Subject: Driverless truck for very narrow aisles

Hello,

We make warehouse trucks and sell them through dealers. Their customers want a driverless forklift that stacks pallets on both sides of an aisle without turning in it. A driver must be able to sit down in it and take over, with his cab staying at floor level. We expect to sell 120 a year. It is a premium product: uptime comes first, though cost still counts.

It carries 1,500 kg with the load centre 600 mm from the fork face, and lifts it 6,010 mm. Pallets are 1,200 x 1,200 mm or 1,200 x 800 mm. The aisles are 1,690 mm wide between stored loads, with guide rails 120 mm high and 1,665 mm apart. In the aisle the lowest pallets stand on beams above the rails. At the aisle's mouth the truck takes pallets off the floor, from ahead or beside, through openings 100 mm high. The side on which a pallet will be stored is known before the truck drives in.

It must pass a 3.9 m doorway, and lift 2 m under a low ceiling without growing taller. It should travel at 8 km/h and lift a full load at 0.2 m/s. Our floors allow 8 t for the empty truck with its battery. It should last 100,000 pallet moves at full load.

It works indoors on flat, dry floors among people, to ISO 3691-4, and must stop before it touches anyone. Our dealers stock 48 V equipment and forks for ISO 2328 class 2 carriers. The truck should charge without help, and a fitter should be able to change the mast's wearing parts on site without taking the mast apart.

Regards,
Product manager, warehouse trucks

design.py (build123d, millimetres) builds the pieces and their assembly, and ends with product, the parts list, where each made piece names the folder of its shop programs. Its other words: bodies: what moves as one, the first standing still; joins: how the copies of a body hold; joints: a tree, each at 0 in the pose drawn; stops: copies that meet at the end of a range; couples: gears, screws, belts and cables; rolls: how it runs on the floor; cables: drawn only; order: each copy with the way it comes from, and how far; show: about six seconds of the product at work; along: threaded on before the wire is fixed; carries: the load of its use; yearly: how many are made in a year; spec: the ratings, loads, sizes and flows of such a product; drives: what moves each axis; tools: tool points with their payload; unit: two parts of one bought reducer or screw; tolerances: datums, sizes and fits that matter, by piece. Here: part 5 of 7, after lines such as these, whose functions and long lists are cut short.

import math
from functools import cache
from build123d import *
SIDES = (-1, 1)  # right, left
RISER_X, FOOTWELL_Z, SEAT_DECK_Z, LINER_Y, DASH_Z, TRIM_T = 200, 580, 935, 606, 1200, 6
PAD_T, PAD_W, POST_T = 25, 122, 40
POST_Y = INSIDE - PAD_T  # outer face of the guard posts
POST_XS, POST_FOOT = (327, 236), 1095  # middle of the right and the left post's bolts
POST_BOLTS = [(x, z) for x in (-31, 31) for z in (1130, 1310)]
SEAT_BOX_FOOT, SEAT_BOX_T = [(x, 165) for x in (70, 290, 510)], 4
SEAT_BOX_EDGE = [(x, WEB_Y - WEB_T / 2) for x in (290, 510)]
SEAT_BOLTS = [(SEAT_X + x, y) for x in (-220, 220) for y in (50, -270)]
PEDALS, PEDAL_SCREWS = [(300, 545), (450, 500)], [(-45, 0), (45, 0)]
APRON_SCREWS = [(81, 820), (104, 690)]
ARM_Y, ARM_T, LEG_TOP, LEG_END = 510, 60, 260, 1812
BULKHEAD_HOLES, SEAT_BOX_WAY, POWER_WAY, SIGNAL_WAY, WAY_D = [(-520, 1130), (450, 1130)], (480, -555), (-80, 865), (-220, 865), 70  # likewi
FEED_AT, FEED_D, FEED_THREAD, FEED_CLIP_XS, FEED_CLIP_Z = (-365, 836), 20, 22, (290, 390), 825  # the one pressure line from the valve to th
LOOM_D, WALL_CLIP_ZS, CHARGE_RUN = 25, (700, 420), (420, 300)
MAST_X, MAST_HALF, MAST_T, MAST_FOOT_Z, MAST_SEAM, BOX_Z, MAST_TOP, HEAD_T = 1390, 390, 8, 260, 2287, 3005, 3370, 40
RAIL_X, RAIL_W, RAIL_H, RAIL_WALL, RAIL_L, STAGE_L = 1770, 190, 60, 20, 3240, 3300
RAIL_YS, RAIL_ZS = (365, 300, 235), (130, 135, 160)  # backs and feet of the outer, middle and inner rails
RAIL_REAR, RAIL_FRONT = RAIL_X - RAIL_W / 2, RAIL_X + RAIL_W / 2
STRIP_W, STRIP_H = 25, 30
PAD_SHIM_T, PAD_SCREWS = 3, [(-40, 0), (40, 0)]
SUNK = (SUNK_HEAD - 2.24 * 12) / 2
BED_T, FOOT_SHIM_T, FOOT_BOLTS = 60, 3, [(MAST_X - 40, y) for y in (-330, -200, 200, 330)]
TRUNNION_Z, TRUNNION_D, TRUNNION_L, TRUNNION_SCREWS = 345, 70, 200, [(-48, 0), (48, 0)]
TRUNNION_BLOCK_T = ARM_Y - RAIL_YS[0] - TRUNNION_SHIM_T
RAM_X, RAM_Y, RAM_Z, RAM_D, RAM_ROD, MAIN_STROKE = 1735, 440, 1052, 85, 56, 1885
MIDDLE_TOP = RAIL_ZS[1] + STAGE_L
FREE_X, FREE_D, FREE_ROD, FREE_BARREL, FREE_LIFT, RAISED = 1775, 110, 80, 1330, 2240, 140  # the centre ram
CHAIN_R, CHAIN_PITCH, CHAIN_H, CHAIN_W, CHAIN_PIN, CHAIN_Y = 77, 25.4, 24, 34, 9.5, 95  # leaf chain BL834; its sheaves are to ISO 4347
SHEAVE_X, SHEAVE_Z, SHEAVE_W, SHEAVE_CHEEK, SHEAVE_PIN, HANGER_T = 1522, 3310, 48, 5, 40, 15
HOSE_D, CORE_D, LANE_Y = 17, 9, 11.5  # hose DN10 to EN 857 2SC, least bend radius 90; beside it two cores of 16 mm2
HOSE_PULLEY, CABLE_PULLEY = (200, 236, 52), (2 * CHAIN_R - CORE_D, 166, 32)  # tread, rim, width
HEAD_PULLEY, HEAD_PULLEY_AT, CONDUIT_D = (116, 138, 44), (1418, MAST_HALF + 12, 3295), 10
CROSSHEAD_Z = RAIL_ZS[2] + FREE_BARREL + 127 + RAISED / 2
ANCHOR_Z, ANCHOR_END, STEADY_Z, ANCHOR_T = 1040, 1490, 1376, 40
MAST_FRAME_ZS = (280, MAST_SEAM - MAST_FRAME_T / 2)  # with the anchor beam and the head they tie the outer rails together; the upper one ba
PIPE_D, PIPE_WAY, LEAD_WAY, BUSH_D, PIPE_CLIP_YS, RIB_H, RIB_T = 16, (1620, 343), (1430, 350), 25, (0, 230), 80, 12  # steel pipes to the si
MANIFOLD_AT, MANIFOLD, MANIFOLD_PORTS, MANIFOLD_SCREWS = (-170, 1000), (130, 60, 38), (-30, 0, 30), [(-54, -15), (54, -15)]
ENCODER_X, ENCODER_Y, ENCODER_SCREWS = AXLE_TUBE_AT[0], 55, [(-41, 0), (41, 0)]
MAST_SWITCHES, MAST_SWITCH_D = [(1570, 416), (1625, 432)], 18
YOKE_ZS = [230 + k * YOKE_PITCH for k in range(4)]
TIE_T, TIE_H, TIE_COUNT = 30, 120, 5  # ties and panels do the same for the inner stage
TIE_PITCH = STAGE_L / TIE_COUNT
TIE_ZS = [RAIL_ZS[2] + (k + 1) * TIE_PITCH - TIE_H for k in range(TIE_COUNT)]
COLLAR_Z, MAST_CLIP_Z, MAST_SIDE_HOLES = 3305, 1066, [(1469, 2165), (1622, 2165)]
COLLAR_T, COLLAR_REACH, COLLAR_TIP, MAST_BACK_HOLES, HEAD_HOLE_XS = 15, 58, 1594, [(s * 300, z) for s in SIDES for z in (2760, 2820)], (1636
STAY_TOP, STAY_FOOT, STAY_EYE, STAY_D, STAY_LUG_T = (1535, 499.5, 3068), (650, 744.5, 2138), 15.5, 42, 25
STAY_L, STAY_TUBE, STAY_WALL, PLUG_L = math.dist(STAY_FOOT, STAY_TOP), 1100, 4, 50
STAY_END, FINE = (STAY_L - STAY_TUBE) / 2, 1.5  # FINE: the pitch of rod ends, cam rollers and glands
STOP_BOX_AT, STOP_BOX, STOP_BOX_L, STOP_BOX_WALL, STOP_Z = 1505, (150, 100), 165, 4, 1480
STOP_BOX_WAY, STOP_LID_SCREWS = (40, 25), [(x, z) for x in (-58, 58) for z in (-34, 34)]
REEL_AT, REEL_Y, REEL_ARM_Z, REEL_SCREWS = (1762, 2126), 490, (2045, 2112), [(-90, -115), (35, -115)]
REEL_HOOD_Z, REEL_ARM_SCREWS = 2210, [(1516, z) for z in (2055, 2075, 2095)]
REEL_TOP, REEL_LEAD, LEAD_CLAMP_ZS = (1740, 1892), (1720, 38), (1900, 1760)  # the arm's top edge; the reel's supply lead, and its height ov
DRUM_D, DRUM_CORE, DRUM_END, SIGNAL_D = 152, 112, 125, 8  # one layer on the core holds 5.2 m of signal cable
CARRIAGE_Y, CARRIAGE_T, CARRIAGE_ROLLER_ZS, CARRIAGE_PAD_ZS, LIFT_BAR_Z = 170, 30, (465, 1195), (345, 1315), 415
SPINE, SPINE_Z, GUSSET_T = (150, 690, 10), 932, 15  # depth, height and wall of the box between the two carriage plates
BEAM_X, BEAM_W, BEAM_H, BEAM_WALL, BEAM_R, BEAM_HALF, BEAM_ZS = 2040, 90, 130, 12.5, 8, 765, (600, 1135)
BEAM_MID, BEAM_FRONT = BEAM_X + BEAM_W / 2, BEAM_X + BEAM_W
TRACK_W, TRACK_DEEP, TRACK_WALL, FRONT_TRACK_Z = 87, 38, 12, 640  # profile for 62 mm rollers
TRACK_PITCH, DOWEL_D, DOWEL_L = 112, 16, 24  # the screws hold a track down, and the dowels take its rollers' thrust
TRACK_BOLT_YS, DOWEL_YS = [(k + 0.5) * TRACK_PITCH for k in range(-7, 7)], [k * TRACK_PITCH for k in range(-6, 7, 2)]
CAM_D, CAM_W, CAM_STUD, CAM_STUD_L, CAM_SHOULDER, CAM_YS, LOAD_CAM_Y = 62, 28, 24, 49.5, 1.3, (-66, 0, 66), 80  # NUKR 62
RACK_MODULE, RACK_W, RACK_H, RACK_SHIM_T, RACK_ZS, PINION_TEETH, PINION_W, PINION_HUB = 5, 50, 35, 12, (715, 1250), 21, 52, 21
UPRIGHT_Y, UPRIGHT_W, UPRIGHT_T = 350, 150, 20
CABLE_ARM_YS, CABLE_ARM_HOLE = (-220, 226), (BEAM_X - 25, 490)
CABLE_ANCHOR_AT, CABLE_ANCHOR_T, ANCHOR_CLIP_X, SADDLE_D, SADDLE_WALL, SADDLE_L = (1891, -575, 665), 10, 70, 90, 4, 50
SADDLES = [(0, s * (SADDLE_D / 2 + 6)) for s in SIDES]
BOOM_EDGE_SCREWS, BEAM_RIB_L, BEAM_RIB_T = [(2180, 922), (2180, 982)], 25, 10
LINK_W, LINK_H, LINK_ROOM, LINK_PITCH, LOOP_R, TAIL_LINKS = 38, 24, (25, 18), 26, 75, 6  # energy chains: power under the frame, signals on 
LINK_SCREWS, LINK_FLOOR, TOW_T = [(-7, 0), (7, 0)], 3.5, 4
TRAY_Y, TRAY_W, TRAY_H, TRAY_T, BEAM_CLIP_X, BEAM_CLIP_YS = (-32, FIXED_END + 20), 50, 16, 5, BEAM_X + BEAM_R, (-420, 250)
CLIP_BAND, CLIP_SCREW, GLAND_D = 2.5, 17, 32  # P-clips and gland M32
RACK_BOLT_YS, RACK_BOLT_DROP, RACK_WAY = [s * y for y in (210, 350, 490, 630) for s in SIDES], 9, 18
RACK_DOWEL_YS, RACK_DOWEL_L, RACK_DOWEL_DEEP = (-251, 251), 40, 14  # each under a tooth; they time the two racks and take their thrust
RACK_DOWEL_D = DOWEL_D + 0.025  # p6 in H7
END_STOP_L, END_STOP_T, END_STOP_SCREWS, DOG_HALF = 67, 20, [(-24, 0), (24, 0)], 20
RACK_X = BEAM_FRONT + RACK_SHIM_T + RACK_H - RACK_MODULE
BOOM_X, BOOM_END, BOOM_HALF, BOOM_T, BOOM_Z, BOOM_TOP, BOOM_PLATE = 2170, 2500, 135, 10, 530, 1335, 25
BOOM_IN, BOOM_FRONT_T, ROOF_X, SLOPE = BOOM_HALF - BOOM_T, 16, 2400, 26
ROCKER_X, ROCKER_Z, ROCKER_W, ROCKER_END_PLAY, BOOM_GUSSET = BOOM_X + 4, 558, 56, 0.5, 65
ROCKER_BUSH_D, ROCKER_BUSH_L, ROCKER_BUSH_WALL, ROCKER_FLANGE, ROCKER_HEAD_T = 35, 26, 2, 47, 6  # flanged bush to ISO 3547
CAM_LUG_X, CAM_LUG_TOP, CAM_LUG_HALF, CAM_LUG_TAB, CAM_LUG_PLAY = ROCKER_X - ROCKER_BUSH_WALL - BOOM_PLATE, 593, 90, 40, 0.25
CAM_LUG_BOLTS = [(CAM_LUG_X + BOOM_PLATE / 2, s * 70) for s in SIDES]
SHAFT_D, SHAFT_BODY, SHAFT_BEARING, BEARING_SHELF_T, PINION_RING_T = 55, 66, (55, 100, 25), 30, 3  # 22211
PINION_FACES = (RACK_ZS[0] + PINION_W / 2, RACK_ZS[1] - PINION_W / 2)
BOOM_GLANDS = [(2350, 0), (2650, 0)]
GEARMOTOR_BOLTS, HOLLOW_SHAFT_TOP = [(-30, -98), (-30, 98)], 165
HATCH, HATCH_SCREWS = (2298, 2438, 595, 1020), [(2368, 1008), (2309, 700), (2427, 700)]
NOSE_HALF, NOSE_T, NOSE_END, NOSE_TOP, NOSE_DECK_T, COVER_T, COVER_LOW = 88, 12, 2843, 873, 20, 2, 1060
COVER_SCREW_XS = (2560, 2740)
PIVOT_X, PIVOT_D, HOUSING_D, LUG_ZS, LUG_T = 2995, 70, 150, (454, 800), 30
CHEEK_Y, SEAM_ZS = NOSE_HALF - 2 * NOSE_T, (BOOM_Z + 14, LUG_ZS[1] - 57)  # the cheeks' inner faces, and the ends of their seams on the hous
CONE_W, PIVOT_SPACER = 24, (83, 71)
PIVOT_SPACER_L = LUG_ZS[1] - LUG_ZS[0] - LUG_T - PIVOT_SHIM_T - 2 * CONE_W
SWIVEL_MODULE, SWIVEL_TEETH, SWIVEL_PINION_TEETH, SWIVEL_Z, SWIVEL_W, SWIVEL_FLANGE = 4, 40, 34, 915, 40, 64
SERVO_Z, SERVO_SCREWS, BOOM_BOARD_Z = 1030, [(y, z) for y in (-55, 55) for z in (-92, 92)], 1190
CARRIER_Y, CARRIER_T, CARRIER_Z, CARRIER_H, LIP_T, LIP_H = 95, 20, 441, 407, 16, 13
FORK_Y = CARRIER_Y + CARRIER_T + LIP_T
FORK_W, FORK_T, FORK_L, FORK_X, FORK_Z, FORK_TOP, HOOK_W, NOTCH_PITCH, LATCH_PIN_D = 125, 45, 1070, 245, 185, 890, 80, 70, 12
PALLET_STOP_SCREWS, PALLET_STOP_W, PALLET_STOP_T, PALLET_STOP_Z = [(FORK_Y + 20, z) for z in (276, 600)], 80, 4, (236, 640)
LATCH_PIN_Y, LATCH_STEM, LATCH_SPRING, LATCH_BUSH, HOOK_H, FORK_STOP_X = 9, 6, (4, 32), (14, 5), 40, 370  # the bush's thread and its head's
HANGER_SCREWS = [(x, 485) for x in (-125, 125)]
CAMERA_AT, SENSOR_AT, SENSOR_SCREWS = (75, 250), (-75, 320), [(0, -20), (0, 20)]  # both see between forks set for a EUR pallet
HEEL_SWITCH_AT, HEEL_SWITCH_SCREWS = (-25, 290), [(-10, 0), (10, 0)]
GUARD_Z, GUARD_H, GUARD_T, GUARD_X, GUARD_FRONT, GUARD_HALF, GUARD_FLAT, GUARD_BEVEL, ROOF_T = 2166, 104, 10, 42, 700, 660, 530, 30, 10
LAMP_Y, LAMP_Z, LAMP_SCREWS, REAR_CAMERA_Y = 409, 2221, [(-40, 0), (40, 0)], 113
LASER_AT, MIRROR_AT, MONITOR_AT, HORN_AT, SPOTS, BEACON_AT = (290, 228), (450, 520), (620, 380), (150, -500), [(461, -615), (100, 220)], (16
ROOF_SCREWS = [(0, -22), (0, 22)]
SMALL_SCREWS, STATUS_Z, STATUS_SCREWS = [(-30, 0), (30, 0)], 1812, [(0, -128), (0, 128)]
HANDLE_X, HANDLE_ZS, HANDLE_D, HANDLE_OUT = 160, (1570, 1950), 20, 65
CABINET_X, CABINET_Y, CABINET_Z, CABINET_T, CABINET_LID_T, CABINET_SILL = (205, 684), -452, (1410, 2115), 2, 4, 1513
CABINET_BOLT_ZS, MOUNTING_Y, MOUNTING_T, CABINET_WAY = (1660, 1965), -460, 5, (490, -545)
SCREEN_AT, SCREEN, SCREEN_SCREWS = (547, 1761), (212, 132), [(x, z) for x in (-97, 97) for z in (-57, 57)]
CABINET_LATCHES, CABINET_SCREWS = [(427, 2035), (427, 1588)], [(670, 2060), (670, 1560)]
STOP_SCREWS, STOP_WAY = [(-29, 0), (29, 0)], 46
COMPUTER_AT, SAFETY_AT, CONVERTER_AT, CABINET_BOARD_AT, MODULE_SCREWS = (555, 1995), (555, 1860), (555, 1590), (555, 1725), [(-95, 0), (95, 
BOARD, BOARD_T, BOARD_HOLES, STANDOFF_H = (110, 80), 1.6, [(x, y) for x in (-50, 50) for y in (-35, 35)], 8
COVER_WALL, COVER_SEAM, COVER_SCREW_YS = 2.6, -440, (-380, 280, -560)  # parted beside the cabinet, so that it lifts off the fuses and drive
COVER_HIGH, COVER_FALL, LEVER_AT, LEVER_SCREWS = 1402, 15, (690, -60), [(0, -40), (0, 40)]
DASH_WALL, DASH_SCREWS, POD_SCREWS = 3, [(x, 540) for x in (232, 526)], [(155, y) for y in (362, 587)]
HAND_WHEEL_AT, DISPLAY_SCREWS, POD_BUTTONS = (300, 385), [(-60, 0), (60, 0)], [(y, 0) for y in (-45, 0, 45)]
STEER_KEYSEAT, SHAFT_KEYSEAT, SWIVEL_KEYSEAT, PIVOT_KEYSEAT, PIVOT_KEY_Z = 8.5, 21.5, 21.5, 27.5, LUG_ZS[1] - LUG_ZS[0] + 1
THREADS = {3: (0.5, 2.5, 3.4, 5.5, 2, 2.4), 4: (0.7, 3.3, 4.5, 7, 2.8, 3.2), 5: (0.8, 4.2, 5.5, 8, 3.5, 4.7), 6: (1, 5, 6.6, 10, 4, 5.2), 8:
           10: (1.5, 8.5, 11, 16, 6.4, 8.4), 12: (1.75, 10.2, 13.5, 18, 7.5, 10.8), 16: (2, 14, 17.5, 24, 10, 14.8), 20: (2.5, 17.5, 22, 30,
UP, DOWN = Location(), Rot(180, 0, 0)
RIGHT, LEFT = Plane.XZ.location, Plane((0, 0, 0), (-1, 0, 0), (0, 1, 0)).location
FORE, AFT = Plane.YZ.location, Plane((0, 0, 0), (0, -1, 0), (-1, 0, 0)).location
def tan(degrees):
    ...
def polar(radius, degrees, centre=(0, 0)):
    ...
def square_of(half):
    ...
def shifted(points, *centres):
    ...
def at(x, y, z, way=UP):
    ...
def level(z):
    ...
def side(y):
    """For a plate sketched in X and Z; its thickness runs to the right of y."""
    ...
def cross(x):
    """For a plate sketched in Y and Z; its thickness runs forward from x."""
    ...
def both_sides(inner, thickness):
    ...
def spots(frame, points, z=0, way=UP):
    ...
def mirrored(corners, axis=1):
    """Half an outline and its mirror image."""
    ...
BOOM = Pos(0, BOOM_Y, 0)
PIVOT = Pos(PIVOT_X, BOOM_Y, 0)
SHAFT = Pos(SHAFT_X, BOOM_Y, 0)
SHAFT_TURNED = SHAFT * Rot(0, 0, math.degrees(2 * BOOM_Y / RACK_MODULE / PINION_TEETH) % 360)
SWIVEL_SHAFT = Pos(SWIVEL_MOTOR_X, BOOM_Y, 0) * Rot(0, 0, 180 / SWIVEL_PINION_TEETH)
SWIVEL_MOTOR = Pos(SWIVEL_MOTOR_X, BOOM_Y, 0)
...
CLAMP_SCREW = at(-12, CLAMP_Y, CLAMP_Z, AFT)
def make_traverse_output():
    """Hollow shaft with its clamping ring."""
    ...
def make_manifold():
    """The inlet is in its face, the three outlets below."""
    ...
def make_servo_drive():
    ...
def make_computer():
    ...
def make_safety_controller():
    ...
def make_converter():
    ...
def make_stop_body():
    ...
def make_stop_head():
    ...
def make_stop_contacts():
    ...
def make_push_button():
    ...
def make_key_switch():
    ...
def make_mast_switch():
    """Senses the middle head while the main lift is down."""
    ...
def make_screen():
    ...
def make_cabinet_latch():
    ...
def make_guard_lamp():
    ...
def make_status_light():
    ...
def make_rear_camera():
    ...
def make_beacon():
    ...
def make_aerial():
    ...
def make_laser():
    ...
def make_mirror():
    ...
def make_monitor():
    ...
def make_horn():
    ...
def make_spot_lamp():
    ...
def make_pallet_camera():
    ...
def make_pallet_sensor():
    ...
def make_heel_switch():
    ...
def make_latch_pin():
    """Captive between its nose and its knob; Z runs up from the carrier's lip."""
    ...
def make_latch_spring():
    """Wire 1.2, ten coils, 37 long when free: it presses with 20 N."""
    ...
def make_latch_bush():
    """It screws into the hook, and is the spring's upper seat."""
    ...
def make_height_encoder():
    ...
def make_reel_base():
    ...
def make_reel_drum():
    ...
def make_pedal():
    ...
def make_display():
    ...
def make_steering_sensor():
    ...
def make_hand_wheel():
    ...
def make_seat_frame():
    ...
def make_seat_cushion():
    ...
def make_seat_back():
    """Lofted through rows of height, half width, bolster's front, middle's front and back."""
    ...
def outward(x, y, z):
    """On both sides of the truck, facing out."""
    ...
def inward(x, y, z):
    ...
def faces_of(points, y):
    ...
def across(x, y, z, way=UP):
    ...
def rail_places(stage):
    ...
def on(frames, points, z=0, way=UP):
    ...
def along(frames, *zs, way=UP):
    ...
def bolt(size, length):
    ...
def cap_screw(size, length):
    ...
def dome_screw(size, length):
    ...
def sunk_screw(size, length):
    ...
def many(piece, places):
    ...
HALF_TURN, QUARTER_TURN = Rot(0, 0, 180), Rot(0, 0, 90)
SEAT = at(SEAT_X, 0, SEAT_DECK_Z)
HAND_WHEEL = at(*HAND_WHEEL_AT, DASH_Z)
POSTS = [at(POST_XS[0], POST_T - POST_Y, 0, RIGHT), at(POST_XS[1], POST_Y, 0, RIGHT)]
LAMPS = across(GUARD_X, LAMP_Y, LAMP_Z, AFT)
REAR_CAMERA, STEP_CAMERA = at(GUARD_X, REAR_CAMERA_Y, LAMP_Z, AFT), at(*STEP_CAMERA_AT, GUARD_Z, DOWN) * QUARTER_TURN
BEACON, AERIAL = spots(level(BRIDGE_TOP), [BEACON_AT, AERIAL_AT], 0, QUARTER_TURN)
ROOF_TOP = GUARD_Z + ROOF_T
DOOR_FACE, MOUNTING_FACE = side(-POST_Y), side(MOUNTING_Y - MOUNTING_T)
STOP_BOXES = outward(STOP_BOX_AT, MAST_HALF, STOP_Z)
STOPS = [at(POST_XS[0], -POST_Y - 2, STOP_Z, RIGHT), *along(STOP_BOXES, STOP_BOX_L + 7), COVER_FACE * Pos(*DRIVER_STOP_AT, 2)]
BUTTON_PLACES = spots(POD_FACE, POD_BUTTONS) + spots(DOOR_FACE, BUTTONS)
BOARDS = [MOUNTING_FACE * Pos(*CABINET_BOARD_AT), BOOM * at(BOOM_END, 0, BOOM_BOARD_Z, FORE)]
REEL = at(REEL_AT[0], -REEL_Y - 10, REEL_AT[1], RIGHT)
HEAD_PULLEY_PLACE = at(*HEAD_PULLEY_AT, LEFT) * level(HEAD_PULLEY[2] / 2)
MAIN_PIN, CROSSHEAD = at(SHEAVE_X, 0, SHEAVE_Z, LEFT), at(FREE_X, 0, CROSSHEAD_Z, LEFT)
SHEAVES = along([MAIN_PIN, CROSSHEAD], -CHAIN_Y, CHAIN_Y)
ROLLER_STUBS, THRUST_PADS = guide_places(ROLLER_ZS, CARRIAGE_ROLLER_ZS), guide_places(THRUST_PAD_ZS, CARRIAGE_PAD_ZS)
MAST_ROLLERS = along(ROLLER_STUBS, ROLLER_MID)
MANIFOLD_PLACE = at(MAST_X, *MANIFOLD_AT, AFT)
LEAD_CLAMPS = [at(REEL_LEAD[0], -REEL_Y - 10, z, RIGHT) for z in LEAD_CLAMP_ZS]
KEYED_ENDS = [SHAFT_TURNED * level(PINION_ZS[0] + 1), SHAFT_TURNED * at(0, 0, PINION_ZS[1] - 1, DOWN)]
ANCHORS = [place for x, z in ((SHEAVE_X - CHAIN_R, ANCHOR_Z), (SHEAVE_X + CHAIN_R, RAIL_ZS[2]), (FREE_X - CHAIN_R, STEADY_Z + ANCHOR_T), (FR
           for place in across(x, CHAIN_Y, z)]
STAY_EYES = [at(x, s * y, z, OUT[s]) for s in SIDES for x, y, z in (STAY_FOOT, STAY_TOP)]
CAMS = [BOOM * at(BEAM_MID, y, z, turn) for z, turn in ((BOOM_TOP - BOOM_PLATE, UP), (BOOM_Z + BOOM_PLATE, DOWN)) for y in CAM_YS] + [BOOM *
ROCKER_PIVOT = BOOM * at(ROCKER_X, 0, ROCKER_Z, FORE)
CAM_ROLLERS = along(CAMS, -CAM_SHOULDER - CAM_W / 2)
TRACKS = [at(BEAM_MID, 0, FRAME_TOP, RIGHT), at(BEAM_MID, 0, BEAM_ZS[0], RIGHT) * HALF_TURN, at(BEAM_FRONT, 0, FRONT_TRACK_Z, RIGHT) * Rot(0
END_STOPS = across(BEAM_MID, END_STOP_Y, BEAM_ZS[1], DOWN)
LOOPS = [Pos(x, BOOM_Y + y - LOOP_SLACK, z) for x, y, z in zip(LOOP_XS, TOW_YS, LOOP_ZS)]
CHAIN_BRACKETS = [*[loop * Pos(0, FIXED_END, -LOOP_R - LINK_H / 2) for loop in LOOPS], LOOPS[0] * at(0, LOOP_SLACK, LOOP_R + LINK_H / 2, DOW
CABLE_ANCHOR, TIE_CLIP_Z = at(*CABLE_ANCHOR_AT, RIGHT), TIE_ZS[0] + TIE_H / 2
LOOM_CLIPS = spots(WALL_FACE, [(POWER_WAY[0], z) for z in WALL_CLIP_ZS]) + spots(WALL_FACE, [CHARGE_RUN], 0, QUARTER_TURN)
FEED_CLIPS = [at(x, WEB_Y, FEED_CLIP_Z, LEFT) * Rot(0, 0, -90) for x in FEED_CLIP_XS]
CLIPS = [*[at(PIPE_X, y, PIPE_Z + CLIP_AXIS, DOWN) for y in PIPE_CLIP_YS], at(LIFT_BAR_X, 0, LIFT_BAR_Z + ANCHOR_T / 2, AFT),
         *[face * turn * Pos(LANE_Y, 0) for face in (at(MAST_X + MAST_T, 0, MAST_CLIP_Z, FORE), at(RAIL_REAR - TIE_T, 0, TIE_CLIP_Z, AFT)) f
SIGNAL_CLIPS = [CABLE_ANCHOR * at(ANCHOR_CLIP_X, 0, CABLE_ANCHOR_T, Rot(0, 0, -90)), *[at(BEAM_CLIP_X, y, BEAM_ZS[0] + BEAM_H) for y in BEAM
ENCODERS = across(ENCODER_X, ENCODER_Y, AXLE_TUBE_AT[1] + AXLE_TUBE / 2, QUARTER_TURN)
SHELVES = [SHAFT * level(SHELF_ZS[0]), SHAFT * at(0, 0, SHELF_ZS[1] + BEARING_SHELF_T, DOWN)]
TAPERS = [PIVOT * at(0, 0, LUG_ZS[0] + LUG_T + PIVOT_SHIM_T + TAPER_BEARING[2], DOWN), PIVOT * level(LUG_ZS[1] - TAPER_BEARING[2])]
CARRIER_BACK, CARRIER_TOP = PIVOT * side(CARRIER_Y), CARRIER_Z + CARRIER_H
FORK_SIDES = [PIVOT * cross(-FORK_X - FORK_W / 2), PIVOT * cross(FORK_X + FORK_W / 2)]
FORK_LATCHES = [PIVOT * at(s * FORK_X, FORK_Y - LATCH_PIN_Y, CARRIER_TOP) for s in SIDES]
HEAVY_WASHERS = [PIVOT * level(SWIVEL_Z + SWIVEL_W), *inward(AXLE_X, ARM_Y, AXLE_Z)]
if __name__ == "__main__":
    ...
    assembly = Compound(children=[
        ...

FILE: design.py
        *many(dome_screw(5, 10), spots(COVER_FACE * Pos(*LEVER_AT), LEVER_SCREWS, -COVER_WALL, DOWN)),  # Lever screw

        make_seat_box(),  # Seat box-1
        make_seat_apron(),  # Seat apron-1
        *many(dome_screw(5, 8), spots(cross(APRON_X), APRON_SCREWS, 0, DOWN)),  # Apron screw
        *many(make_nut(8, 13, 6.8), spots(level(SEAT_DECK_Z - SEAT_BOX_T), SEAT_BOLTS, 0, DOWN)),  # Weld nut
        *many(dome_screw(6, 10), spots(level(FOOTWELL_Z + SEAT_BOX_T), SEAT_BOX_FOOT) + spots(level(SEAT_DECK_Z), SEAT_BOX_EDGE)),  # Seat box screw
        SEAT * make_seat_frame(),  # Seat frame-1
        SEAT * make_seat_cushion(),  # Seat cushion-1
        SEAT * make_seat_back(),  # Seat back-1
        *many(bolt(8, 16), spots(level(SEAT_DECK_Z + 5), SEAT_BOLTS)),  # Seat bolt
        *many(make_pedal(), spots(level(FOOTWELL_Z), PEDALS)),  # Pedal
        *many(cap_screw(6, 10), spots(level(FOOTWELL_Z + 4), shifted(PEDAL_SCREWS, *PEDALS))),  # Pedal screw
        make_dash(),  # Dash-1
        make_switch_pod(),  # Switch pod-1
        *many(make_tapping_screw(), spots(level(DASH_Z - 8), DASH_SCREWS + POD_SCREWS, 0, DOWN)),  # Dash screw
        DISPLAY_FACE * make_display(),  # Driver display-1
        *many(dome_screw(4, 10), spots(DISPLAY_FACE, DISPLAY_SCREWS, -DASH_WALL, DOWN)),  # Display screw
        *many(make_push_button(), BUTTON_PLACES[:-1]),  # Push button
        BUTTON_PLACES[-1] * make_key_switch(),  # Key switch-1
        *many(make_nut(22, 27, 5), along(BUTTON_PLACES[:3], -DASH_WALL, way=DOWN) + along(BUTTON_PLACES[3:], -CABINET_T, way=DOWN)),  # Button nut
        HAND_WHEEL * make_steering_sensor(),  # Steering sensor-1
        HAND_WHEEL * make_hand_wheel(),  # Hand wheel-1
        *many(cap_screw(5, 16), spots(HAND_WHEEL, ROOF_SCREWS, -8, DOWN)),  # Steering sensor screw

        POSTS[0] * make_right_post(),  # Right post-1
        POSTS[1] * make_left_post(),  # Left post-1
        *many(bolt(20, 60), spots(POSTS[0], POST_BOLTS, 0, DOWN) + spots(POSTS[1], POST_BOLTS, POST_T)),  # Post bolt
        at(HANDLE_X, POST_Y - POST_T, HANDLE_ZS[0], AFT) * make_grab_handle(),  # Grab handle-1
        make_guard_ring(),  # Guard ring-1
        at(GUARD_FRONT - GUARD_T / 2, GUARD_T - GUARD_HALF, GUARD_Z + GUARD_H / 2, LEFT) * make_guard_front(),  # Guard front-1
        level(GUARD_Z) * make_guard_roof(),  # Guard roof-1
        at(GUARD_X + 2 * GUARD_T, 0, GUARD_Z, FORE) * make_laser_visor(),  # Laser visor-1
        make_sensor_bridge(),  # Sensor bridge-1
        *many(make_stay_lug(), both_sides(GUARD_HALF, STAY_LUG_T)),  # Stay lug
        *many(make_lug_boss(), outward(STAY_FOOT[0], GUARD_HALF + STAY_LUG_T, STAY_FOOT[2])),  # Lug boss
        *many(make_guard_lamp(), LAMPS),  # Guard lamp
        *many(cap_screw(5, 16), on(LAMPS, LAMP_SCREWS, -GUARD_T, DOWN)),  # Lamp screw
        *many(make_rear_camera(), [REAR_CAMERA, STEP_CAMERA]),  # Rear camera
        BEACON * make_beacon(),  # Beacon-1
        AERIAL * make_aerial(),  # Aerial-1
        *many(dome_screw(4, 8), on([REAR_CAMERA, BEACON, AERIAL, STEP_CAMERA], SMALL_SCREWS, 3)),  # Beacon screw
        at(*LASER_AT, GUARD_Z, DOWN) * make_laser(),  # Navigation laser-1
        at(*MIRROR_AT, GUARD_Z, DOWN) * make_mirror(),  # Mirror-1
        at(*MONITOR_AT, GUARD_Z, DOWN) * make_monitor(),  # Monitor-1
        at(*HORN_AT, GUARD_Z, DOWN) * make_horn(),  # Horn-1
        *many(make_spot_lamp(), spots(level(ROOF_TOP), SPOTS)),  # Spot lamp
        *many(dome_screw(5, 20), spots(level(ROOF_TOP), shifted(ROOF_SCREWS, *ROOF_HUNG)) + spots(level(GUARD_Z), shifted(ROOF_SCREWS, *SPOTS), 0, DOWN)),  # Roof screw
        DOOR_FACE * Pos(POST_XS[0], STATUS_Z) * make_status_light(),  # Status light-1
        *many(dome_screw(4, 10), spots(DOOR_FACE * Pos(POST_XS[0], STATUS_Z), STATUS_SCREWS, 2)),  # Status light screw
        *many(make_stop_plate(), along(STOPS, -2)),  # Stop plate
        *many(make_stop_body(), STOPS),  # Stop button body
        *many(make_stop_head(), STOPS),  # Stop button head
        *many(make_stop_contacts(), STOPS),  # Stop contacts
        *many(dome_screw(4, 10), on(STOPS, STOP_SCREWS)),  # Stop plate screw
        *many(make_nut(4, 7, 3.2), spots(STOPS[3], STOP_SCREWS, -2 - COVER_WALL, DOWN)),  # Stop plate nut

        level(CABINET_Z[0]) * make_cabinet_shell(),  # Cabinet shell-1
        *many(make_cabinet_lid(), [level(CABINET_Z[0]), level(CABINET_IN[1])]),  # Cabinet lid
        *many(make_grommet(WAY_D, CABINET_LID_T, 56), [at(*CABINET_WAY, CABINET_Z[0], DOWN), at(*CABINET_WAY, CABINET_Z[1]), at(*SEAT_BOX_WAY, SEAT_DECK_Z)]),  # Cabinet grommet
        side(POST_T + 10 - POST_Y) * make_cabinet_strap(),  # Cabinet strap-1
        side(CABINET_T + MOUNTING_T - POST_Y) * make_cabinet_jamb(),  # Cabinet jamb-1
        side(CABINET_T - POST_Y) * make_cabinet_sill(),  # Cabinet sill-1
        side(MOUNTING_Y) * make_mounting_plate(),  # Mounting plate-1
        *many(dome_screw(8, 50), spots(DOOR_FACE, [(POST_XS[0], z) for z in CABINET_BOLT_ZS])),  # Cabinet screw
        MOUNTING_FACE * Pos(*COMPUTER_AT) * make_computer(),  # Navigation computer-1
        MOUNTING_FACE * Pos(*SAFETY_AT) * make_safety_controller(),  # Safety controller-1
        MOUNTING_FACE * Pos(*CONVERTER_AT) * make_converter(),  # Converter-1
        *many(cap_screw(5, 8), spots(MOUNTING_FACE, shifted(MODULE_SCREWS, COMPUTER_AT, SAFETY_AT, CONVERTER_AT), 3)),  # Module screw
        *many(make_standoff(), on(BOARDS, BOARD_HOLES)),  # Standoff
        *many(make_io_board(), along(BOARDS, STANDOFF_H)),  # IO board
        *many(cap_screw(3, 6), on(BOARDS, BOARD_HOLES, STANDOFF_H + BOARD_T)),  # Board screw
        side(CABINET_T - POST_Y) * make_cabinet_door(),  # Cabinet door-1
        DOOR_FACE * Pos(*SCREEN_AT) * make_screen(),  # Touch screen-1
        *many(dome_screw(4, 8), spots(DOOR_FACE * Pos(*SCREEN_AT), SCREEN_SCREWS, -CABINET_T, DOWN)),  # Screen screw
        *many(make_cabinet_latch(), spots(DOOR_FACE, CABINET_LATCHES)),  # Cabinet latch
        *many(dome_screw(5, 8), spots(DOOR_FACE, CABINET_SCREWS)),  # Cabinet door screw

        *many(make_outer_rail(), rail_places(0)),  # Outer rail
        *many(make_rail_flange(), on(rail_places(0), [(s * (RAIL_W - STRIP_W) / 2, -STRIP_H / 2) for s in SIDES])),  # Rail flange
        *many(make_lower_mast_side(), both_sides(MAST_HALF - MAST_T, MAST_T)),  # Lower mast side
        *many(make_upper_mast_side(), both_sides(MAST_HALF - MAST_T, MAST_T)),  # Upper mast side
        cross(MAST_X) * make_mast_back(),  # Mast back-1
        level(BOX_Z) * make_top_box(),  # Top box-1
        level(MAST_FOOT_Z) * make_mast_foot(),  # Mast foot-1
        level(MAST_TOP) * make_outer_head(),  # Outer head-1
        *many(make_trunnion_block(), both_sides(RAIL_YS[0], TRUNNION_BLOCK_T)),  # Trunnion block
        *many(make_ram_bracket(), wings(RAM_Z - ANCHOR_T, ANCHOR_T)),  # Ram bracket
        *many(make_ram_post(), across(RAIL_REAR + STRIP_W + 7.5, RAIL_YS[0] + 50, TRUNNION_Z + 105)),  # Ram post
        *many(make_ram_collar(), wings(COLLAR_Z, COLLAR_T)),  # Ram collar
        *many(bolt(8, 20), outward(RAM_X, RAM_Y + RAM_D / 2 + 20, COLLAR_Z + COLLAR_T / 2)),  # Collar bolt
        level(ANCHOR_Z - ANCHOR_T) * make_anchor_beam(),  # Anchor beam-1
        at(ANCHOR_END, 0, 0, AFT) * make_anchor_rib(),  # Anchor rib-1
        *many(make_mast_frame(), [level(z) for z in MAST_FRAME_ZS]),  # Mast frame
        *many(make_grommet(BUSH_D, ANCHOR_T, PIPE_D), spots(level(ANCHOR_Z), mirrored([PIPE_WAY, LEAD_WAY]))),  # Pipe bush
        MANIFOLD_PLACE * make_manifold(),  # Manifold-1
        *many(cap_screw(8, 50), spots(MANIFOLD_PLACE, MANIFOLD_SCREWS, MANIFOLD[2])),  # Manifold screw
        *many(make_stay_boss(), outward(STAY_TOP[0], MAST_HALF, STAY_TOP[2])),  # Stay boss
        at(HEAD_PULLEY_AT[0], MAST_HALF, HEAD_PULLEY_AT[2], LEFT) * make_pulley_stub(),  # Pulley stub-1
        HEAD_PULLEY_PLACE * make_head_pulley(),  # Head pulley-1
        *many(make_mast_switch(), spots(level(MAST_TOP + HEAD_T), MAST_SWITCHES)),  # Mast switch
        *many(make_stop_box(), STOP_BOXES),  # Stop box
        *many(make_stop_box_lid(), along(STOP_BOXES, STOP_BOX_L)),  # Stop box lid
        *many(dome_screw(4, 8), on(STOP_BOXES, STOP_LID_SCREWS, STOP_BOX_L + 5)),  # Stop lid screw
        *many(make_grommet(14, STOP_BOX_WALL, 7), [box * BOX_WAY for box in STOP_BOXES]),  # Box grommet
        side(-REEL_Y) * make_reel_arm(),  # Reel arm-1

        level(REEL_HOOD_Z) * make_reel_hood(),  # Reel hood-1
        *many(dome_screw(5, 10), spots(side(-REEL_Y - 10), REEL_ARM_SCREWS)),  # Reel arm screw
        *many(make_reel_standoff(), [at(x, -(REEL_Y + RAIL_YS[0] + STRIP_H) / 2, sum(REEL_ARM_Z) / 2, FORE) for x in (RAIL_REAR, RAIL_FRONT - 12)]),  # Reel standoff
        REEL * make_reel_base(),  # Reel base-1
        REEL * make_reel_drum(),  # Reel drum-1
        *many(cap_screw(8, 16), spots(REEL, REEL_SCREWS, 5)),  # Reel screw
        *many(make_lead_clamp(), LEAD_CLAMPS),  # Lead clamp
        *many(cap_screw(6, 55), on(LEAD_CLAMPS, [(CLIP_SCREW, 0)], REEL_LEAD[1] + 9)),  # Lead clamp screw
        *many(make_height_encoder(), ENCODERS),  # Height encoder
        *many(cap_screw(6, 12), on(ENCODERS, ENCODER_SCREWS, 4)),  # Encoder screw
        level(MAST_FOOT_Z - FOOT_SHIM_T) * make_foot_shim(),  # Foot shim-1
        *many(make_trunnion_shim(), inward(RAIL_X, ARM_Y, TRUNNION_Z)),  # Trunnion shim
        *many(make_trunnion_pin(), outward(RAIL_X, ARM_Y + ARM_T - TRUNNION_L, TRUNNION_Z)),  # Trunnion pin
        *many(make_trunnion_cap(), outward(RAIL_X, ARM_Y + ARM_T, TRUNNION_Z)),  # Trunnion cap
        *many(dome_screw(8, 20), outward(RAIL_X, ARM_Y + ARM_T + 6, TRUNNION_Z)),  # Trunnion pin screw
        *many(bolt(10, 25), faces_of(shifted(TRUNNION_SCREWS, (RAIL_X, TRUNNION_Z)), ARM_Y + ARM_T + 6)),  # Trunnion bolt
        *many(bolt(20, 60), spots(level(MAST_FOOT_Z + 20), FOOT_BOLTS)),  # Mast foot bolt
        *many(make_stay_tube(), [stay_frame(s) * level(STAY_END) for s in SIDES]),  # Stay tube
        *many(make_stay_plug(), stay_ends(STAY_END - PLUG_L)),  # Stay plug
        *many(make_nut(20, 30, 10), stay_ends(STAY_END - PLUG_L - 10)),  # Stay nut
        *many(make_rod_end(), stay_ends(0)),  # Rod end
        *many(make_rod_end_ball(), STAY_EYES),  # Rod end ball
        *many(washer(28, 20.2, 3), along(STAY_EYES, -STAY_EYE)),  # Stay washer
        *many(bolt(20, 55), along(STAY_EYES, 12.5)),  # Stay bolt
        *many(make_side_ram_barrel(), across(RAM_X, RAM_Y, RAM_Z)),  # Side ram barrel
        *many(make_side_ram_rod(), across(RAM_X, RAM_Y, RAM_Z)),  # Side ram rod
        at(FREE_X, 0, RAIL_ZS[2]) * make_centre_ram_barrel(),  # Centre ram barrel-1
        at(FREE_X, 0, RAIL_ZS[2] + RAISED / 2) * make_centre_ram_rod(),  # Centre ram rod-1
        *many(bolt(16, 65), across(RAM_X, RAM_Y, RAM_Z - ANCHOR_T, DOWN) + across(RAM_X, RAM_Y, MIDDLE_TOP + HEAD_T) + [at(FREE_X, 0, RAIL_ZS[2] - ANCHOR_T, DOWN)]),  # Ram bolt

        *many(make_stage_rail(), rail_places(1) + rail_places(2)),  # Stage rail
        *many(make_roller_stub(), ROLLER_STUBS),  # Roller stub
        *many(make_roller_bearing(), MAST_ROLLERS),  # Roller bearing
        *many(make_mast_roller(), MAST_ROLLERS),  # Mast roller
        *many(make_pad_shim(), THRUST_PADS),  # Pad shim
        *many(make_thrust_pad(), along(THRUST_PADS, PAD_SHIM_T)),  # Thrust pad
        *many(sunk_screw(12, 55), on(THRUST_PADS[:8], PAD_SCREWS, SUNK - RAIL_WALL, DOWN) + on(THRUST_PADS[8:], PAD_SCREWS, SUNK - CARRIAGE_T, DOWN)),  # Pad screw
        level(MIDDLE_TOP) * make_middle_head(),  # Middle head-1
        *many(make_yoke(), [level(z) for z in YOKE_ZS]),  # Yoke
        *many(make_stage_brace(), [level(z + HEAD_T) for z in YOKE_ZS[:-1]]),  # Stage brace
        *many(make_sheave_hanger(), on(both_sides(MAIN_PIN_HALF - HANGER_T, HANGER_T) + both_sides(INNER_HANGER_Y, HANGER_T), [(SHEAVE_X, SHEAVE_Z)])),  # Sheave hanger
        MAIN_PIN * level(-MAIN_PIN_HALF) * make_main_sheave_pin(),  # Main sheave pin-1
        CROSSHEAD * level(-FREE_PIN_HALF) * make_crosshead_pin(),  # Crosshead pin-1
        *many(make_chain_sheave(), SHEAVES),  # Chain sheave
        *many(make_sheave_bearing(), SHEAVES),  # Sheave bearing
        MAIN_PIN * make_hose_pulley(),  # Hose pulley-1
        CROSSHEAD * make_cable_pulley(),  # Cable pulley-1
        *many(make_pulley_spacer(), outward(SHEAVE_X, HOSE_PULLEY[2] / 2 + 0.5, SHEAVE_Z)),  # Pulley spacer
        level(RAIL_ZS[2] - ANCHOR_T) * make_inner_foot(),  # Inner foot-1
        level(STEADY_Z) * make_ram_steady(),  # Ram steady-1
        *many(make_inner_tie(), [at(RAIL_REAR, 0, z, AFT) for z in TIE_ZS]),  # Inner tie
        *many(make_inner_panel(), [at(RAIL_REAR, 0, z + TIE_H - TIE_PITCH, AFT) for z in TIE_ZS]),  # Inner panel
        *many(make_chain_anchor(), ANCHORS),  # Chain anchor
        *many(make_nut(20, 30, 18), along(ANCHORS, -ANCHOR_T, way=DOWN)),  # Anchor nut
        *many(make_nut(20, 30, 10), ANCHORS),  # Counter nut
        *many(make_leaf_chain(CHAIN_LINKS), along(ANCHORS[:2], ANCHOR_EYE)),  # Leaf chain
        *many(make_leaf_chain(END_LINKS), along(ANCHORS[2:], ANCHOR_EYE)),  # Chain end

        *many(make_carriage_plate(), both_sides(CARRIAGE_Y - CARRIAGE_T, CARRIAGE_T)),  # Carriage plate
        level(LIFT_BAR_Z) * make_lift_bar(),  # Lift bar-1
        *many(make_spine_half(), [at(BEAM_X - SPINE[0] / 2, 0, SPINE_Z, turn) for turn in (RIGHT, RIGHT * HALF_TURN)]),  # Spine half
        *many(make_frame_gusset(), [at(0, 0, z + BEAM_H / 2, turn) for z in BEAM_ZS for turn in (DOWN, UP)]),  # Frame gusset
        *many(cap_screw(4, 8), across(ENCODER_X, ENCODER_Y, LIFT_BAR_Z, DOWN)),  # Wire screw
        *many(make_traverse_beam(), [at(BEAM_MID, 0, z + BEAM_H / 2, RIGHT) for z in BEAM_ZS]),  # Traverse beam
        *many(make_beam_rib(), [place for z in BEAM_ZS for place in across(BEAM_MID, BEAM_HALF - BEAM_RIB_L / 2, z + (BEAM_H - BEAM_RIB_T) / 2)]),  # Beam rib
        *many(make_track(), TRACKS),  # Track
        *many(sunk_screw(12, 25), [track * at(0, TRACK_WALL - SUNK, y, LEFT) for track in TRACKS for y in TRACK_BOLT_YS]),  # Track bolt
        *many(make_dowel(), [track * at(0, TRACK_WALL - DOWEL_L, y, LEFT) for track in TRACKS for y in DOWEL_YS]),  # Track dowel
        *many(make_frame_upright(), across(BEAM_X - UPRIGHT_T, UPRIGHT_Y, 0, FORE)),  # Frame upright
        *many(make_cable_arm(), [side(y) for y in CABLE_ARM_YS]),  # Cable arm
        *many(make_grommet(26, 6, 18), spots(side(CABLE_ARM_YS[1]), [CABLE_ARM_HOLE], 6)),  # Arm grommet
        *many(make_cable_tray(), along(LOOPS, -LOOP_R - LINK_H / 2 - TRAY_T, way=LEFT)),  # Cable tray
        *many(make_energy_chain(), along(LOOPS, 0, way=FORE)),  # Energy chain
        *many(make_chain_bracket(), CHAIN_BRACKETS),  # Chain bracket
        *many(dome_screw(5, 8), on(CHAIN_BRACKETS, LINK_SCREWS, LINK_FLOOR)),  # Chain bracket screw
        BOOM * make_tow_arm(),  # Tow arm-1
        *many(dome_screw(5, 12), spots(BOOM * side(BOOM_HALF + TOW_T), BOOM_EDGE_SCREWS, 0, DOWN)),  # Tow arm screw
        CABLE_ANCHOR * make_cable_anchor(),  # Cable anchor-1
        *many(make_cable_saddle(), spots(CABLE_ANCHOR, SADDLES, CABLE_ANCHOR_T)),  # Cable saddle
        *many(make_gland(), spots(BOOM, BOOM_GLANDS, BOOM_Z, DOWN)),  # Gland
        *many(make_cable_clip(HOSE_D), CLIPS),  # Cable clip
        *many(make_cable_clip(SIGNAL_D), SIGNAL_CLIPS),  # Signal clip
        *many(dome_screw(5, 10), clip_screws(CLIPS + SIGNAL_CLIPS, HOSE_D, 1.8) + clip_screws(LOOM_CLIPS, LOOM_D, 1.8) + clip_screws(FEED_CLIPS, FEED_D, 1.8)),  # Clip screw
        *many(make_rack_shim(), [at(BEAM_FRONT, 0, z - RACK_BOLT_DROP, FORE) for z in RACK_ZS]),  # Rack shim
        *many(make_rack(), [at(RACK_X, 0, z, RIGHT) for z in RACK_ZS]),  # Rack
        *many(cap_screw(10, 35), [at(BEAM_FRONT - BEAM_WALL, y, z - RACK_BOLT_DROP, AFT) for z in RACK_ZS for y in RACK_BOLT_YS]),  # Rack screw
        *many(make_dowel(RACK_DOWEL_D, RACK_DOWEL_L), [at(BEAM_FRONT + RACK_SHIM_T + RACK_DOWEL_DEEP, y, z - RACK_BOLT_DROP, AFT) for z in RACK_ZS for y in RACK_DOWEL_YS]),  # Rack dowel
        *many(make_end_stop(), END_STOPS),  # End stop
        *many(cap_screw(10, 30), on(END_STOPS, END_STOP_SCREWS, END_STOP_T)),  # End stop screw

        *many(make_boom_side(), [BOOM * place for place in both_sides(BOOM_IN, BOOM_T)]),  # Boom side
        BOOM * level(BOOM_Z) * make_boom_foot(),  # Boom foot-1
        BOOM * level(BOOM_TOP - BOOM_PLATE) * make_boom_cap(),  # Boom cap-1
        BOOM * at(ROOF_X, 0, BOOM_TOP, Rot(0, SLOPE, 0)) * level(-4) * make_boom_roof(),  # Boom roof-1
        BOOM * cross(BOOM_END - BOOM_FRONT_T) * make_boom_front(),  # Boom front-1
        *many(make_boom_gusset(), [BOOM * at(ROCKER_X, -BOOM_IN, BOOM_Z + BOOM_PLATE, FORE), BOOM * at(ROCKER_X + BOOM_PLATE, BOOM_IN, BOOM_Z + BOOM_PLATE, AFT)]),  # Boom gusset
        ROCKER_PIVOT * level(CAM_LUG_X - ROCKER_X) * make_cam_lug(),  # Cam lug-1
        *many(bolt(12, 45), spots(BOOM, CAM_LUG_BOLTS, BOOM_Z, DOWN)),  # Cam lug bolt
        ROCKER_PIVOT * level(-ROCKER_BUSH_WALL) * make_rocker_bush(),  # Rocker bush-1
        ROCKER_PIVOT * make_rocker(),  # Rocker-1
        ROCKER_PIVOT * make_rocker_pin(),  # Rocker pin-1
        BOOM * level(BEAM_ZS[1] - END_STOP_T - 4) * make_stop_dog(),  # Stop dog-1
        *many(make_bearing_shelf(), SHELVES),  # Bearing shelf
        BOOM * level(BOOM_TOP) * make_hose_guard(),  # Hose guard-1
        *many(make_nose_side(), [BOOM * place for place in both_sides(NOSE_HALF - NOSE_T, NOSE_T)]),  # Nose side
        *many(make_pivot_cheek(), [BOOM * place for place in both_sides(CHEEK_Y, NOSE_T)]),  # Pivot cheek
        *many(make_pivot_web(), along([PIVOT], SEAM_ZS[0], SEAM_ZS[1] - NOSE_T)),  # Pivot web
        BOOM * level(NOSE_TOP) * make_nose_deck(),  # Nose deck-1
        PIVOT * level(HOUSING_Z) * make_pivot_housing(),  # Pivot housing-1
        BOOM * make_nose_cover(),  # Nose cover-1
        BOOM * make_nose_lid(),  # Nose lid-1
        *many(dome_screw(6, 12), [BOOM * place for place in faces_of([(x, NOSE_TOP + NOSE_DECK_T / 2) for x in COVER_SCREW_XS], NOSE_HALF)]),  # Nose cover screw
        *many(make_hatch(), [BOOM * place for place in both_sides(BOOM_HALF, 2)]),  # Hatch
        *many(dome_screw(6, 12), [BOOM * place for place in faces_of(HATCH_SCREWS, BOOM_HALF + 2)]),  # Hatch screw
        *many(make_cam_stud(), CAMS),  # Cam stud
        *many(make_cam_roller(), CAM_ROLLERS),  # Cam roller
        *many(make_nut(CAM_STUD, 36, 21.5), along([*CAMS, ROCKER_PIVOT], BOOM_PLATE)),  # Cam nut
        *many(make_inner_ring(*SHAFT_BEARING), SHELVES),  # Shaft bearing inner
        *many(make_outer_ring(*SHAFT_BEARING), SHELVES),  # Shaft bearing outer
        KEYED_ENDS[1] * make_traverse_shaft(),  # Traverse shaft-1
        *many(washer(68, SHAFT_D + 0.1, PINION_RING_T), along(SHELVES, -PINION_RING_T)),  # Pinion ring
        *many(make_key(16, 10, KEY_L, "AB"), [end * Rot(0, 0, angle) * Pos(SHAFT_KEYSEAT, 0, KEY_END) for end in KEYED_ENDS for angle in (0, 180)]),  # Traverse key
        *many(make_traverse_pinion(), [SHAFT_TURNED * at(0, 0, PINION_FACES[0], DOWN), SHAFT_TURNED * level(PINION_FACES[1])]),  # Traverse pinion
        SHAFT * level(GEARMOTOR_Z) * make_traverse_motor(),  # Traverse motor-1
        SHAFT * level(GEARMOTOR_Z) * make_traverse_output(),  # Traverse output-1
        SHAFT * level(GEARMOTOR_Z) * CLAMP_SCREW * cap_screw(10, 35),  # Clamping screw-1
        *many(cap_screw(10, 35), spots(SHAFT, GEARMOTOR_BOLTS, GEARMOTOR_Z + 15)),  # Traverse motor screw
        BOOM * at(BOOM_END, 0, SERVO_Z, FORE) * make_servo_drive(),  # Servo drive-1
        *many(cap_screw(5, 12), spots(BOOM * at(BOOM_END, 0, SERVO_Z, FORE), SERVO_SCREWS, 4)),  # Servo drive screw
        SWIVEL_MOTOR * at(0, 0, NOSE_DECK_TOP + 12, DOWN) * make_swivel_motor(),  # Swivel motor-1
        *many(cap_screw(12, 30), spots(SWIVEL_MOTOR, square_of(SWIVEL_FLANGE), NOSE_DECK_TOP + 12)),  # Swivel motor screw
        SWIVEL_SHAFT * at(0, 0, NOSE_DECK_TOP + 12, DOWN) * make_swivel_output(),  # Swivel output-1

        SWIVEL_SHAFT * at(SWIVEL_KEYSEAT, 0, SWIVEL_Z + 2) * make_key(16, 10, SWIVEL_KEY_L),  # Swivel key-1
        SWIVEL_SHAFT * level(SWIVEL_Z) * make_swivel_pinion(),  # Swivel pinion-1
        *many(make_taper_cup(), TAPERS),  # Pivot bearing cup
        *many(make_taper_cone(), TAPERS),  # Pivot bearing cone

        PIVOT * level(LUG_ZS[0]) * make_pivot_shaft(),  # Pivot shaft-1
        PIVOT * level(LUG_ZS[0] + LUG_T) * make_pivot_shim(),  # Pivot shim-1
        PIVOT * level(LUG_ZS[1] - CONE_W - PIVOT_SPACER_L) * make_pivot_spacer(),  # Pivot spacer-1
        PIVOT * at(PIVOT_KEYSEAT, 0, LUG_ZS[0] + PIVOT_KEY_Z) * make_key(20, 12, 153.8),  # Pivot key-1
        PIVOT * at(0, 0, SWIVEL_Z + SWIVEL_W, DOWN) * make_swivel_gear(),  # Swivel gear-1
        *many(make_pivot_washer(), HEAVY_WASHERS),  # Pivot washer
        *many(bolt(20, 50), along(HEAVY_WASHERS, 12)),  # Pivot bolt
        PIVOT * level(LUG_ZS[0]) * make_lower_lug(),  # Lower lug-1
        PIVOT * level(LUG_ZS[1]) * make_upper_lug(),  # Upper lug-1
        PIVOT * level(LUG_ZS[1] + LUG_T) * make_lug_hub(),  # Lug hub-1
        PIVOT * side(CARRIER_Y + CARRIER_T) * make_carrier_plate(),  # Carrier plate-1
        *many(make_carrier_lip(), [PIVOT * at(0, FORK_Y, CARRIER_TOP, RIGHT), PIVOT * at(0, FORK_Y, CARRIER_Z, RIGHT) * HALF_TURN]),  # Carrier lip
        *many(make_fork(), [PIVOT * cross(s * FORK_X - FORK_W / 2) for s in SIDES]),  # Fork
        *many(make_fork_hook(), [PIVOT * at(s * FORK_X, FORK_Y, z, turn) for s in SIDES for z, turn in ((CARRIER_TOP, UP), (CARRIER_Z - 1, Rot(0, 180, 0)))]),  # Fork hook
        *many(make_latch_pin(), FORK_LATCHES),  # Latch pin
        *many(make_latch_bush(), FORK_LATCHES),  # Latch bush
        *many(make_latch_spring(), along(FORK_LATCHES, LATCH_SPRING[0])),  # Latch spring
        *many(cap_screw(8, 16), [PIVOT * at(s * FORK_STOP_X, FORK_Y - LIP_T / 2, CARRIER_TOP) for s in SIDES]),  # Fork stop screw
        *many(make_pallet_stop(), [PIVOT * at(s * (FORK_X + FORK_W / 2), 0, sum(PALLET_STOP_Z) / 2, Rot(0, 90 - 90 * s, 0)) for s in SIDES]),  # Pallet stop
        *many(dome_screw(8, 16), spots(FORK_SIDES[0], PALLET_STOP_SCREWS, -PALLET_STOP_T, DOWN) + spots(FORK_SIDES[1], PALLET_STOP_SCREWS, PALLET_STOP_T)),  # Pallet stop screw
        CARRIER_BACK * make_sensor_hanger(),  # Sensor hanger-1
        *many(dome_screw(8, 20), spots(CARRIER_BACK, HANGER_SCREWS, 6)),  # Hanger screw
        CARRIER_BACK * Pos(*CAMERA_AT, 6) * make_pallet_camera(),  # Pallet camera-1
        CARRIER_BACK * Pos(*SENSOR_AT, 6) * make_pallet_sensor(),  # Pallet sensor-1
        *many(dome_screw(5, 12), spots(CARRIER_BACK, shifted(SENSOR_SCREWS, CAMERA_AT, SENSOR_AT), 0, DOWN)),  # Sensor screw
        CARRIER_BACK * Pos(*HEEL_SWITCH_AT, 6) * make_heel_switch(),  # Heel switch-1
        *many(cap_screw(4, 25), spots(CARRIER_BACK, shifted(HEEL_SWITCH_SCREWS, HEEL_SWITCH_AT), 26)),  # Heel switch screw
    ])


def copies(text):
    """'Rack-1..2, Pump' stands for Rack-1, Rack-2 and Pump-1; '@mast' is a group."""
    names = []
    for item in text.split(", "):
        name, _, numbers = item.partition("-")
        first, _, last = (numbers or "1").partition("..")
        names += [item] if item[0] == "@" else [f"{name}-{k}" for k in range(int(first), int(last or first) + 1)]
    return names


def made(material, finish, names):
    return {name: {"folder": name.lower().replace(" ", "_"), "material": material, "finish": finish} for name in names.split(", ")}


def standard(finish, **names):
    return {name: {"bought": size.replace("_", " "), "finish": finish} for size, text in names.items() for name in text.split(", ")}


def unit(name, finish, material="steel", threads=None, **grams):
    """The parts of one bought unit, with their masses."""
    return {part.replace("_", " "): {"bought": name, "finish": finish, "material": material, "grams": mass, **({"threads": threads[part]} if part in (threads or {}) else {})} for part, mass in grams.items()}


def threads(size, z0, z1, points=((0, 0),), male=False, pitch=None):
    return [{"male": male, "d": size, "pitch": pitch or THREADS[size][0], "from": [x, y, z0], "to": [x, y, z1]} for x, y in points]


def joined(how, text, others):
    """One copy with each of the others, or two lists pair by pair."""
    first, second = copies(text), copies(others)
    return [[a, b, how] for a, b in zip(first * len(second) if len(first) == 1 else first, second)]


def welds(**seams):
    return [join for name, others in seams.items() for join in joined("weld", name.replace("_", " "), others)]


def way(frame, x=0, y=0, z=0):
    return tuple((frame * Pos(x, y, z)).position - frame.position)


def above(far):
    return 0, 0, far


def below(far):
    return 0, 0, -far


def ahead(far):
    return far, 0, 0


def behind(far):
    return -far, 0, 0


def left(far):
    return 0, far, 0


def right(far):
    return 0, -far, 0


def put(text, *moves):
    """A step of the order, with its moves from its place outward."""
    if len(moves) == 1:
        return [{"put": copies(text), "from": list(Vector(moves[0]).normalized()), "travel": round(Vector(moves[0]).length)}]
    return [{"put": copies(text), **({"path": [list(move) for move in moves]} if moves else {})}]


def each(texts, move):
    return [step for text in texts.split("; ") for step in put(text, move)]


def sides(texts, far):
    """The first half of each list comes from the right, the second from the left."""
    steps = []
    for names in map(copies, texts.split("; ")):
        steps += put(", ".join(names[:len(names) // 2]), right(far)) + put(", ".join(names[len(names) // 2:]), left(far))
    return steps


def group(name, *steps):
    return [{"group": name, "steps": sum(steps, [])}]


def members(steps):
    return [name for step in steps for name in (members(step["steps"]) if "group" in step else step["put"]) if name[0] != "@"]


def bodies(listed):
    """A copy belongs to the last body that names it."""
    owner = {name: body for body, names in listed.items() for name in names}
    return {body: [name for name in owner if owner[name] == body] for body in listed}


def cable(d, *route, finish="black rubber", bend=4):
    """Through corners, each on the body last named; its bends have a radius of `bend` diameters where there is room."""
    corners, body = [], "chassis"
    for item in route:
        body = item if isinstance(item, str) else body
        corners += [] if isinstance(item, str) else [(body, Vector(item))]
    legs = [b - a for (_, a), (_, b) in zip(corners, corners[1:])]
    through = [(*corners[0], legs[0])]
    for k, (body, corner) in enumerate(corners[1:-1]):
        before, after = legs[k], legs[k + 1]
        reach = min(max(bend * d * tan(before.get_angle(after) / 2), d), before.length * (0.49 if k else 0.95), after.length * (0.49 if k + 2 < len(legs) else 0.95))
        through += [(body, corner - before.normalized() * reach, before), (body, corner + after.normalized() * reach, after)]
    through.append((*corners[-1], legs[-1]))
    return {"d": d, "finish": finish, "through": [[body, [round(v, 2) for v in point], [round(v, 4) for v in heading.normalized()]] for body, point, heading in through]}


def slung(d, radius, start, wheel, end, finish="black rubber"):
    """A chain, hose or cable from below, over a wheel and down again; each is (body, point)."""
    x, y, z = wheel[1]
    over = [[wheel[0], [x + radius * u, y, z + radius * v], [v, 0, -u]] for u, v in [polar(1, angle) for angle in range(180, -1, -30)]]
    return {"d": d, "finish": finish, "through": [[start[0], list(start[1]), [0, 0, 1]], *over, [end[0], list(end[1]), [0, 0, -1]]]}


def wound(d, turns):
    """In one layer on the reel's drum."""
    through, radius = [], DRUM_CORE / 2 + 0.55 * d
    for k in range(6 * turns + 1):
        u, v = polar(1, -60 * k)
        through.append(["reel drum", [round(n, 2) for n in (REEL * Pos(radius * u, radius * v, 14.5 + d * k / 6)).position], [round(v, 4), 0, round(-u, 4)]])
    return {"d": d, "finish": HOSE, "through": through}


def spliced(first, *others):
    return {**first, "through": first["through"] + [point for other in others for point in other["through"][1:]]}


def joint(name, kind, carrier, moves, place, axis, span=None, **more):
    return {"name": name, "type": kind, "on": carrier, "moves": moves, "at": list(place.position), "axis": list(axis), **({"range": list(span)} if span else {}), **more}


def chain_links(k, sheave_z):
    """From the pin of anchor k, over its sheave, to the anchor at the other end."""
    runs = sum(sheave_z - ANCHORS[n].position.Z - ANCHOR_EYE for n in (k, k + 2))
    return round((runs + math.pi * CHAIN_R) / CHAIN_PITCH)


S355, S235, SHEET, C45, CRMO, GEAR_STEEL = "structural steel S355", "mild steel S235", "steel DC01", "steel C45", "alloy steel 42CrMo4", "case-hardening steel 16MnCr5"
GREY, BLACK, ORANGE, YELLOW, BLACKENED, ZINC, CASING = "#3c3f44 paint", "#17181a paint", "#f59b00 paint", "#f5d400 paint", "blackened steel", "zinc steel", "#1c1d20 plastic"
FORK_UNIT = "forged fork 125 x 45 x 1070 to ISO 2330, with ISO 2328 class 2 hooks and tapped shank"
LATCH_UNIT = "fork latch M14 x 1.5 with captive sprung pin 12, 20 N"
CHAIN_UNIT = f"leaf chains BL834, 130 kN, two of {chain_links(0, SHEAVE_Z)} links and two of {chain_links(4, CROSSHEAD_Z)}, with clevis anchors M20"

PIECES = {
    **made(S355, BLACK, "Base plate, Skid, Bumper plate, Side bumper, Scanner plate, Scanner foot, Wheel guard, Guide plate, Guide arm, Wheel cap, Step, Riser, Footwell floor, Liner, Dash shelf, Bay wall"),
    **made(S355, GREY, "Bulkhead, Front wall, Rear battery guide, Front battery guide, Battery shelf, Bay front, Latch keeper, Deck web, Drive deck, Panel post, Post pad, Guide pad, Wheel arm, Right leg, Left leg, Leg cap, Mast bed, Axle tube, Hinge lug, "
           "Battery lock, Right post, Left post, Guard ring, Guard front, Guard roof, Stay lug, Outer rail, Rail flange, Lower mast side, Upper mast side, Mast back, Top box, Mast foot, Outer head, "
           "Trunnion block, Trunnion cap, Ram bracket, Ram post, Ram collar, Anchor beam, Stay boss, Lug boss, Pulley stub, Stop box, Stop box lid, Reel arm, Reel standoff, Stay tube, Stay plug, Stage rail, "
           "Middle head, Yoke, Sheave hanger, Inner foot, Ram steady, Inner tie, Carriage plate, Lift bar, Traverse beam, Frame upright, Spine half, Frame gusset, Cable arm, Cable tray, Cable anchor, Boom side, Boom foot, Boom cap, "
           "Boom roof, Boom front, Boom gusset, Cam lug, Rocker, Bearing shelf, Nose side, Pivot cheek, Pivot web, Nose deck, Pivot housing, Lower lug, Upper lug, Lug hub, Carrier plate, Carrier lip, "
           "Anchor rib, Reel hood, Stage brace, Inner panel, Roller stub, Beam rib, Cable saddle, Mast frame, Stop dog, Laser visor"),
    **made(S235, GREY, "Ballast, Tank floor, Tank wall, Tank lid, Seat box, Seat apron, Sensor bridge, Cabinet lid, Cabinet strap, Cabinet jamb, Mounting plate, Hose guard, Sensor hanger, Scanner hood, Grab handle, Cable duct, Tow arm"),
    **made(S235, BLACK, "Bumper rail"),
    **made(S235, ORANGE, "Right shell, Left shell, Battery door, Rear door, Hinge arm, Service panel, Pallet stop"),
    **made(SHEET, GREY, "Cabinet shell, Cabinet sill, Cabinet door, Nose cover, Nose lid, Hatch"),
    **made(SHEET, YELLOW, "Stop plate"),
    **made(S355, BLACKENED, "Axle washer, Pin washer, Pinion washer, Pivot washer, Bearing spacer, Pulley spacer, End stop"),
    **made("stainless steel 304", "steel", "Foot shim, Pivot shim, Pad shim, Trunnion shim"),
    **made(C45, "steel", "Pivot spacer"),
    **made(CRMO, BLACKENED, "Stub axle, Guide pin, Trunnion pin, Main sheave pin, Crosshead pin, Rocker pin, Traverse shaft, Pivot shaft"),
    **made(C45, BLACKENED, "Ring gear"),
    **made(CRMO, "steel", "Rack"),
    **made(CRMO, GREY, "Track"),
    **made(S355, ZINC, "Rack shim"),
    **made(GEAR_STEEL, BLACKENED, "Steering pinion, Traverse pinion, Swivel pinion, Swivel gear"),
    **made("aluminium 5052-H32", "aluminium", "Heat plate"),
    **made("PA6", CASING, "Hose pulley, Cable pulley, Head pulley"),
    **made("acetal (POM)", CASING, "Thrust pad"),
    **made("ABS", CASING, "Top cover, Cover end"),
    **made("PA12", CASING, "Dash, Switch pod"),
    **made("FR4", "green plastic", "IO board"),
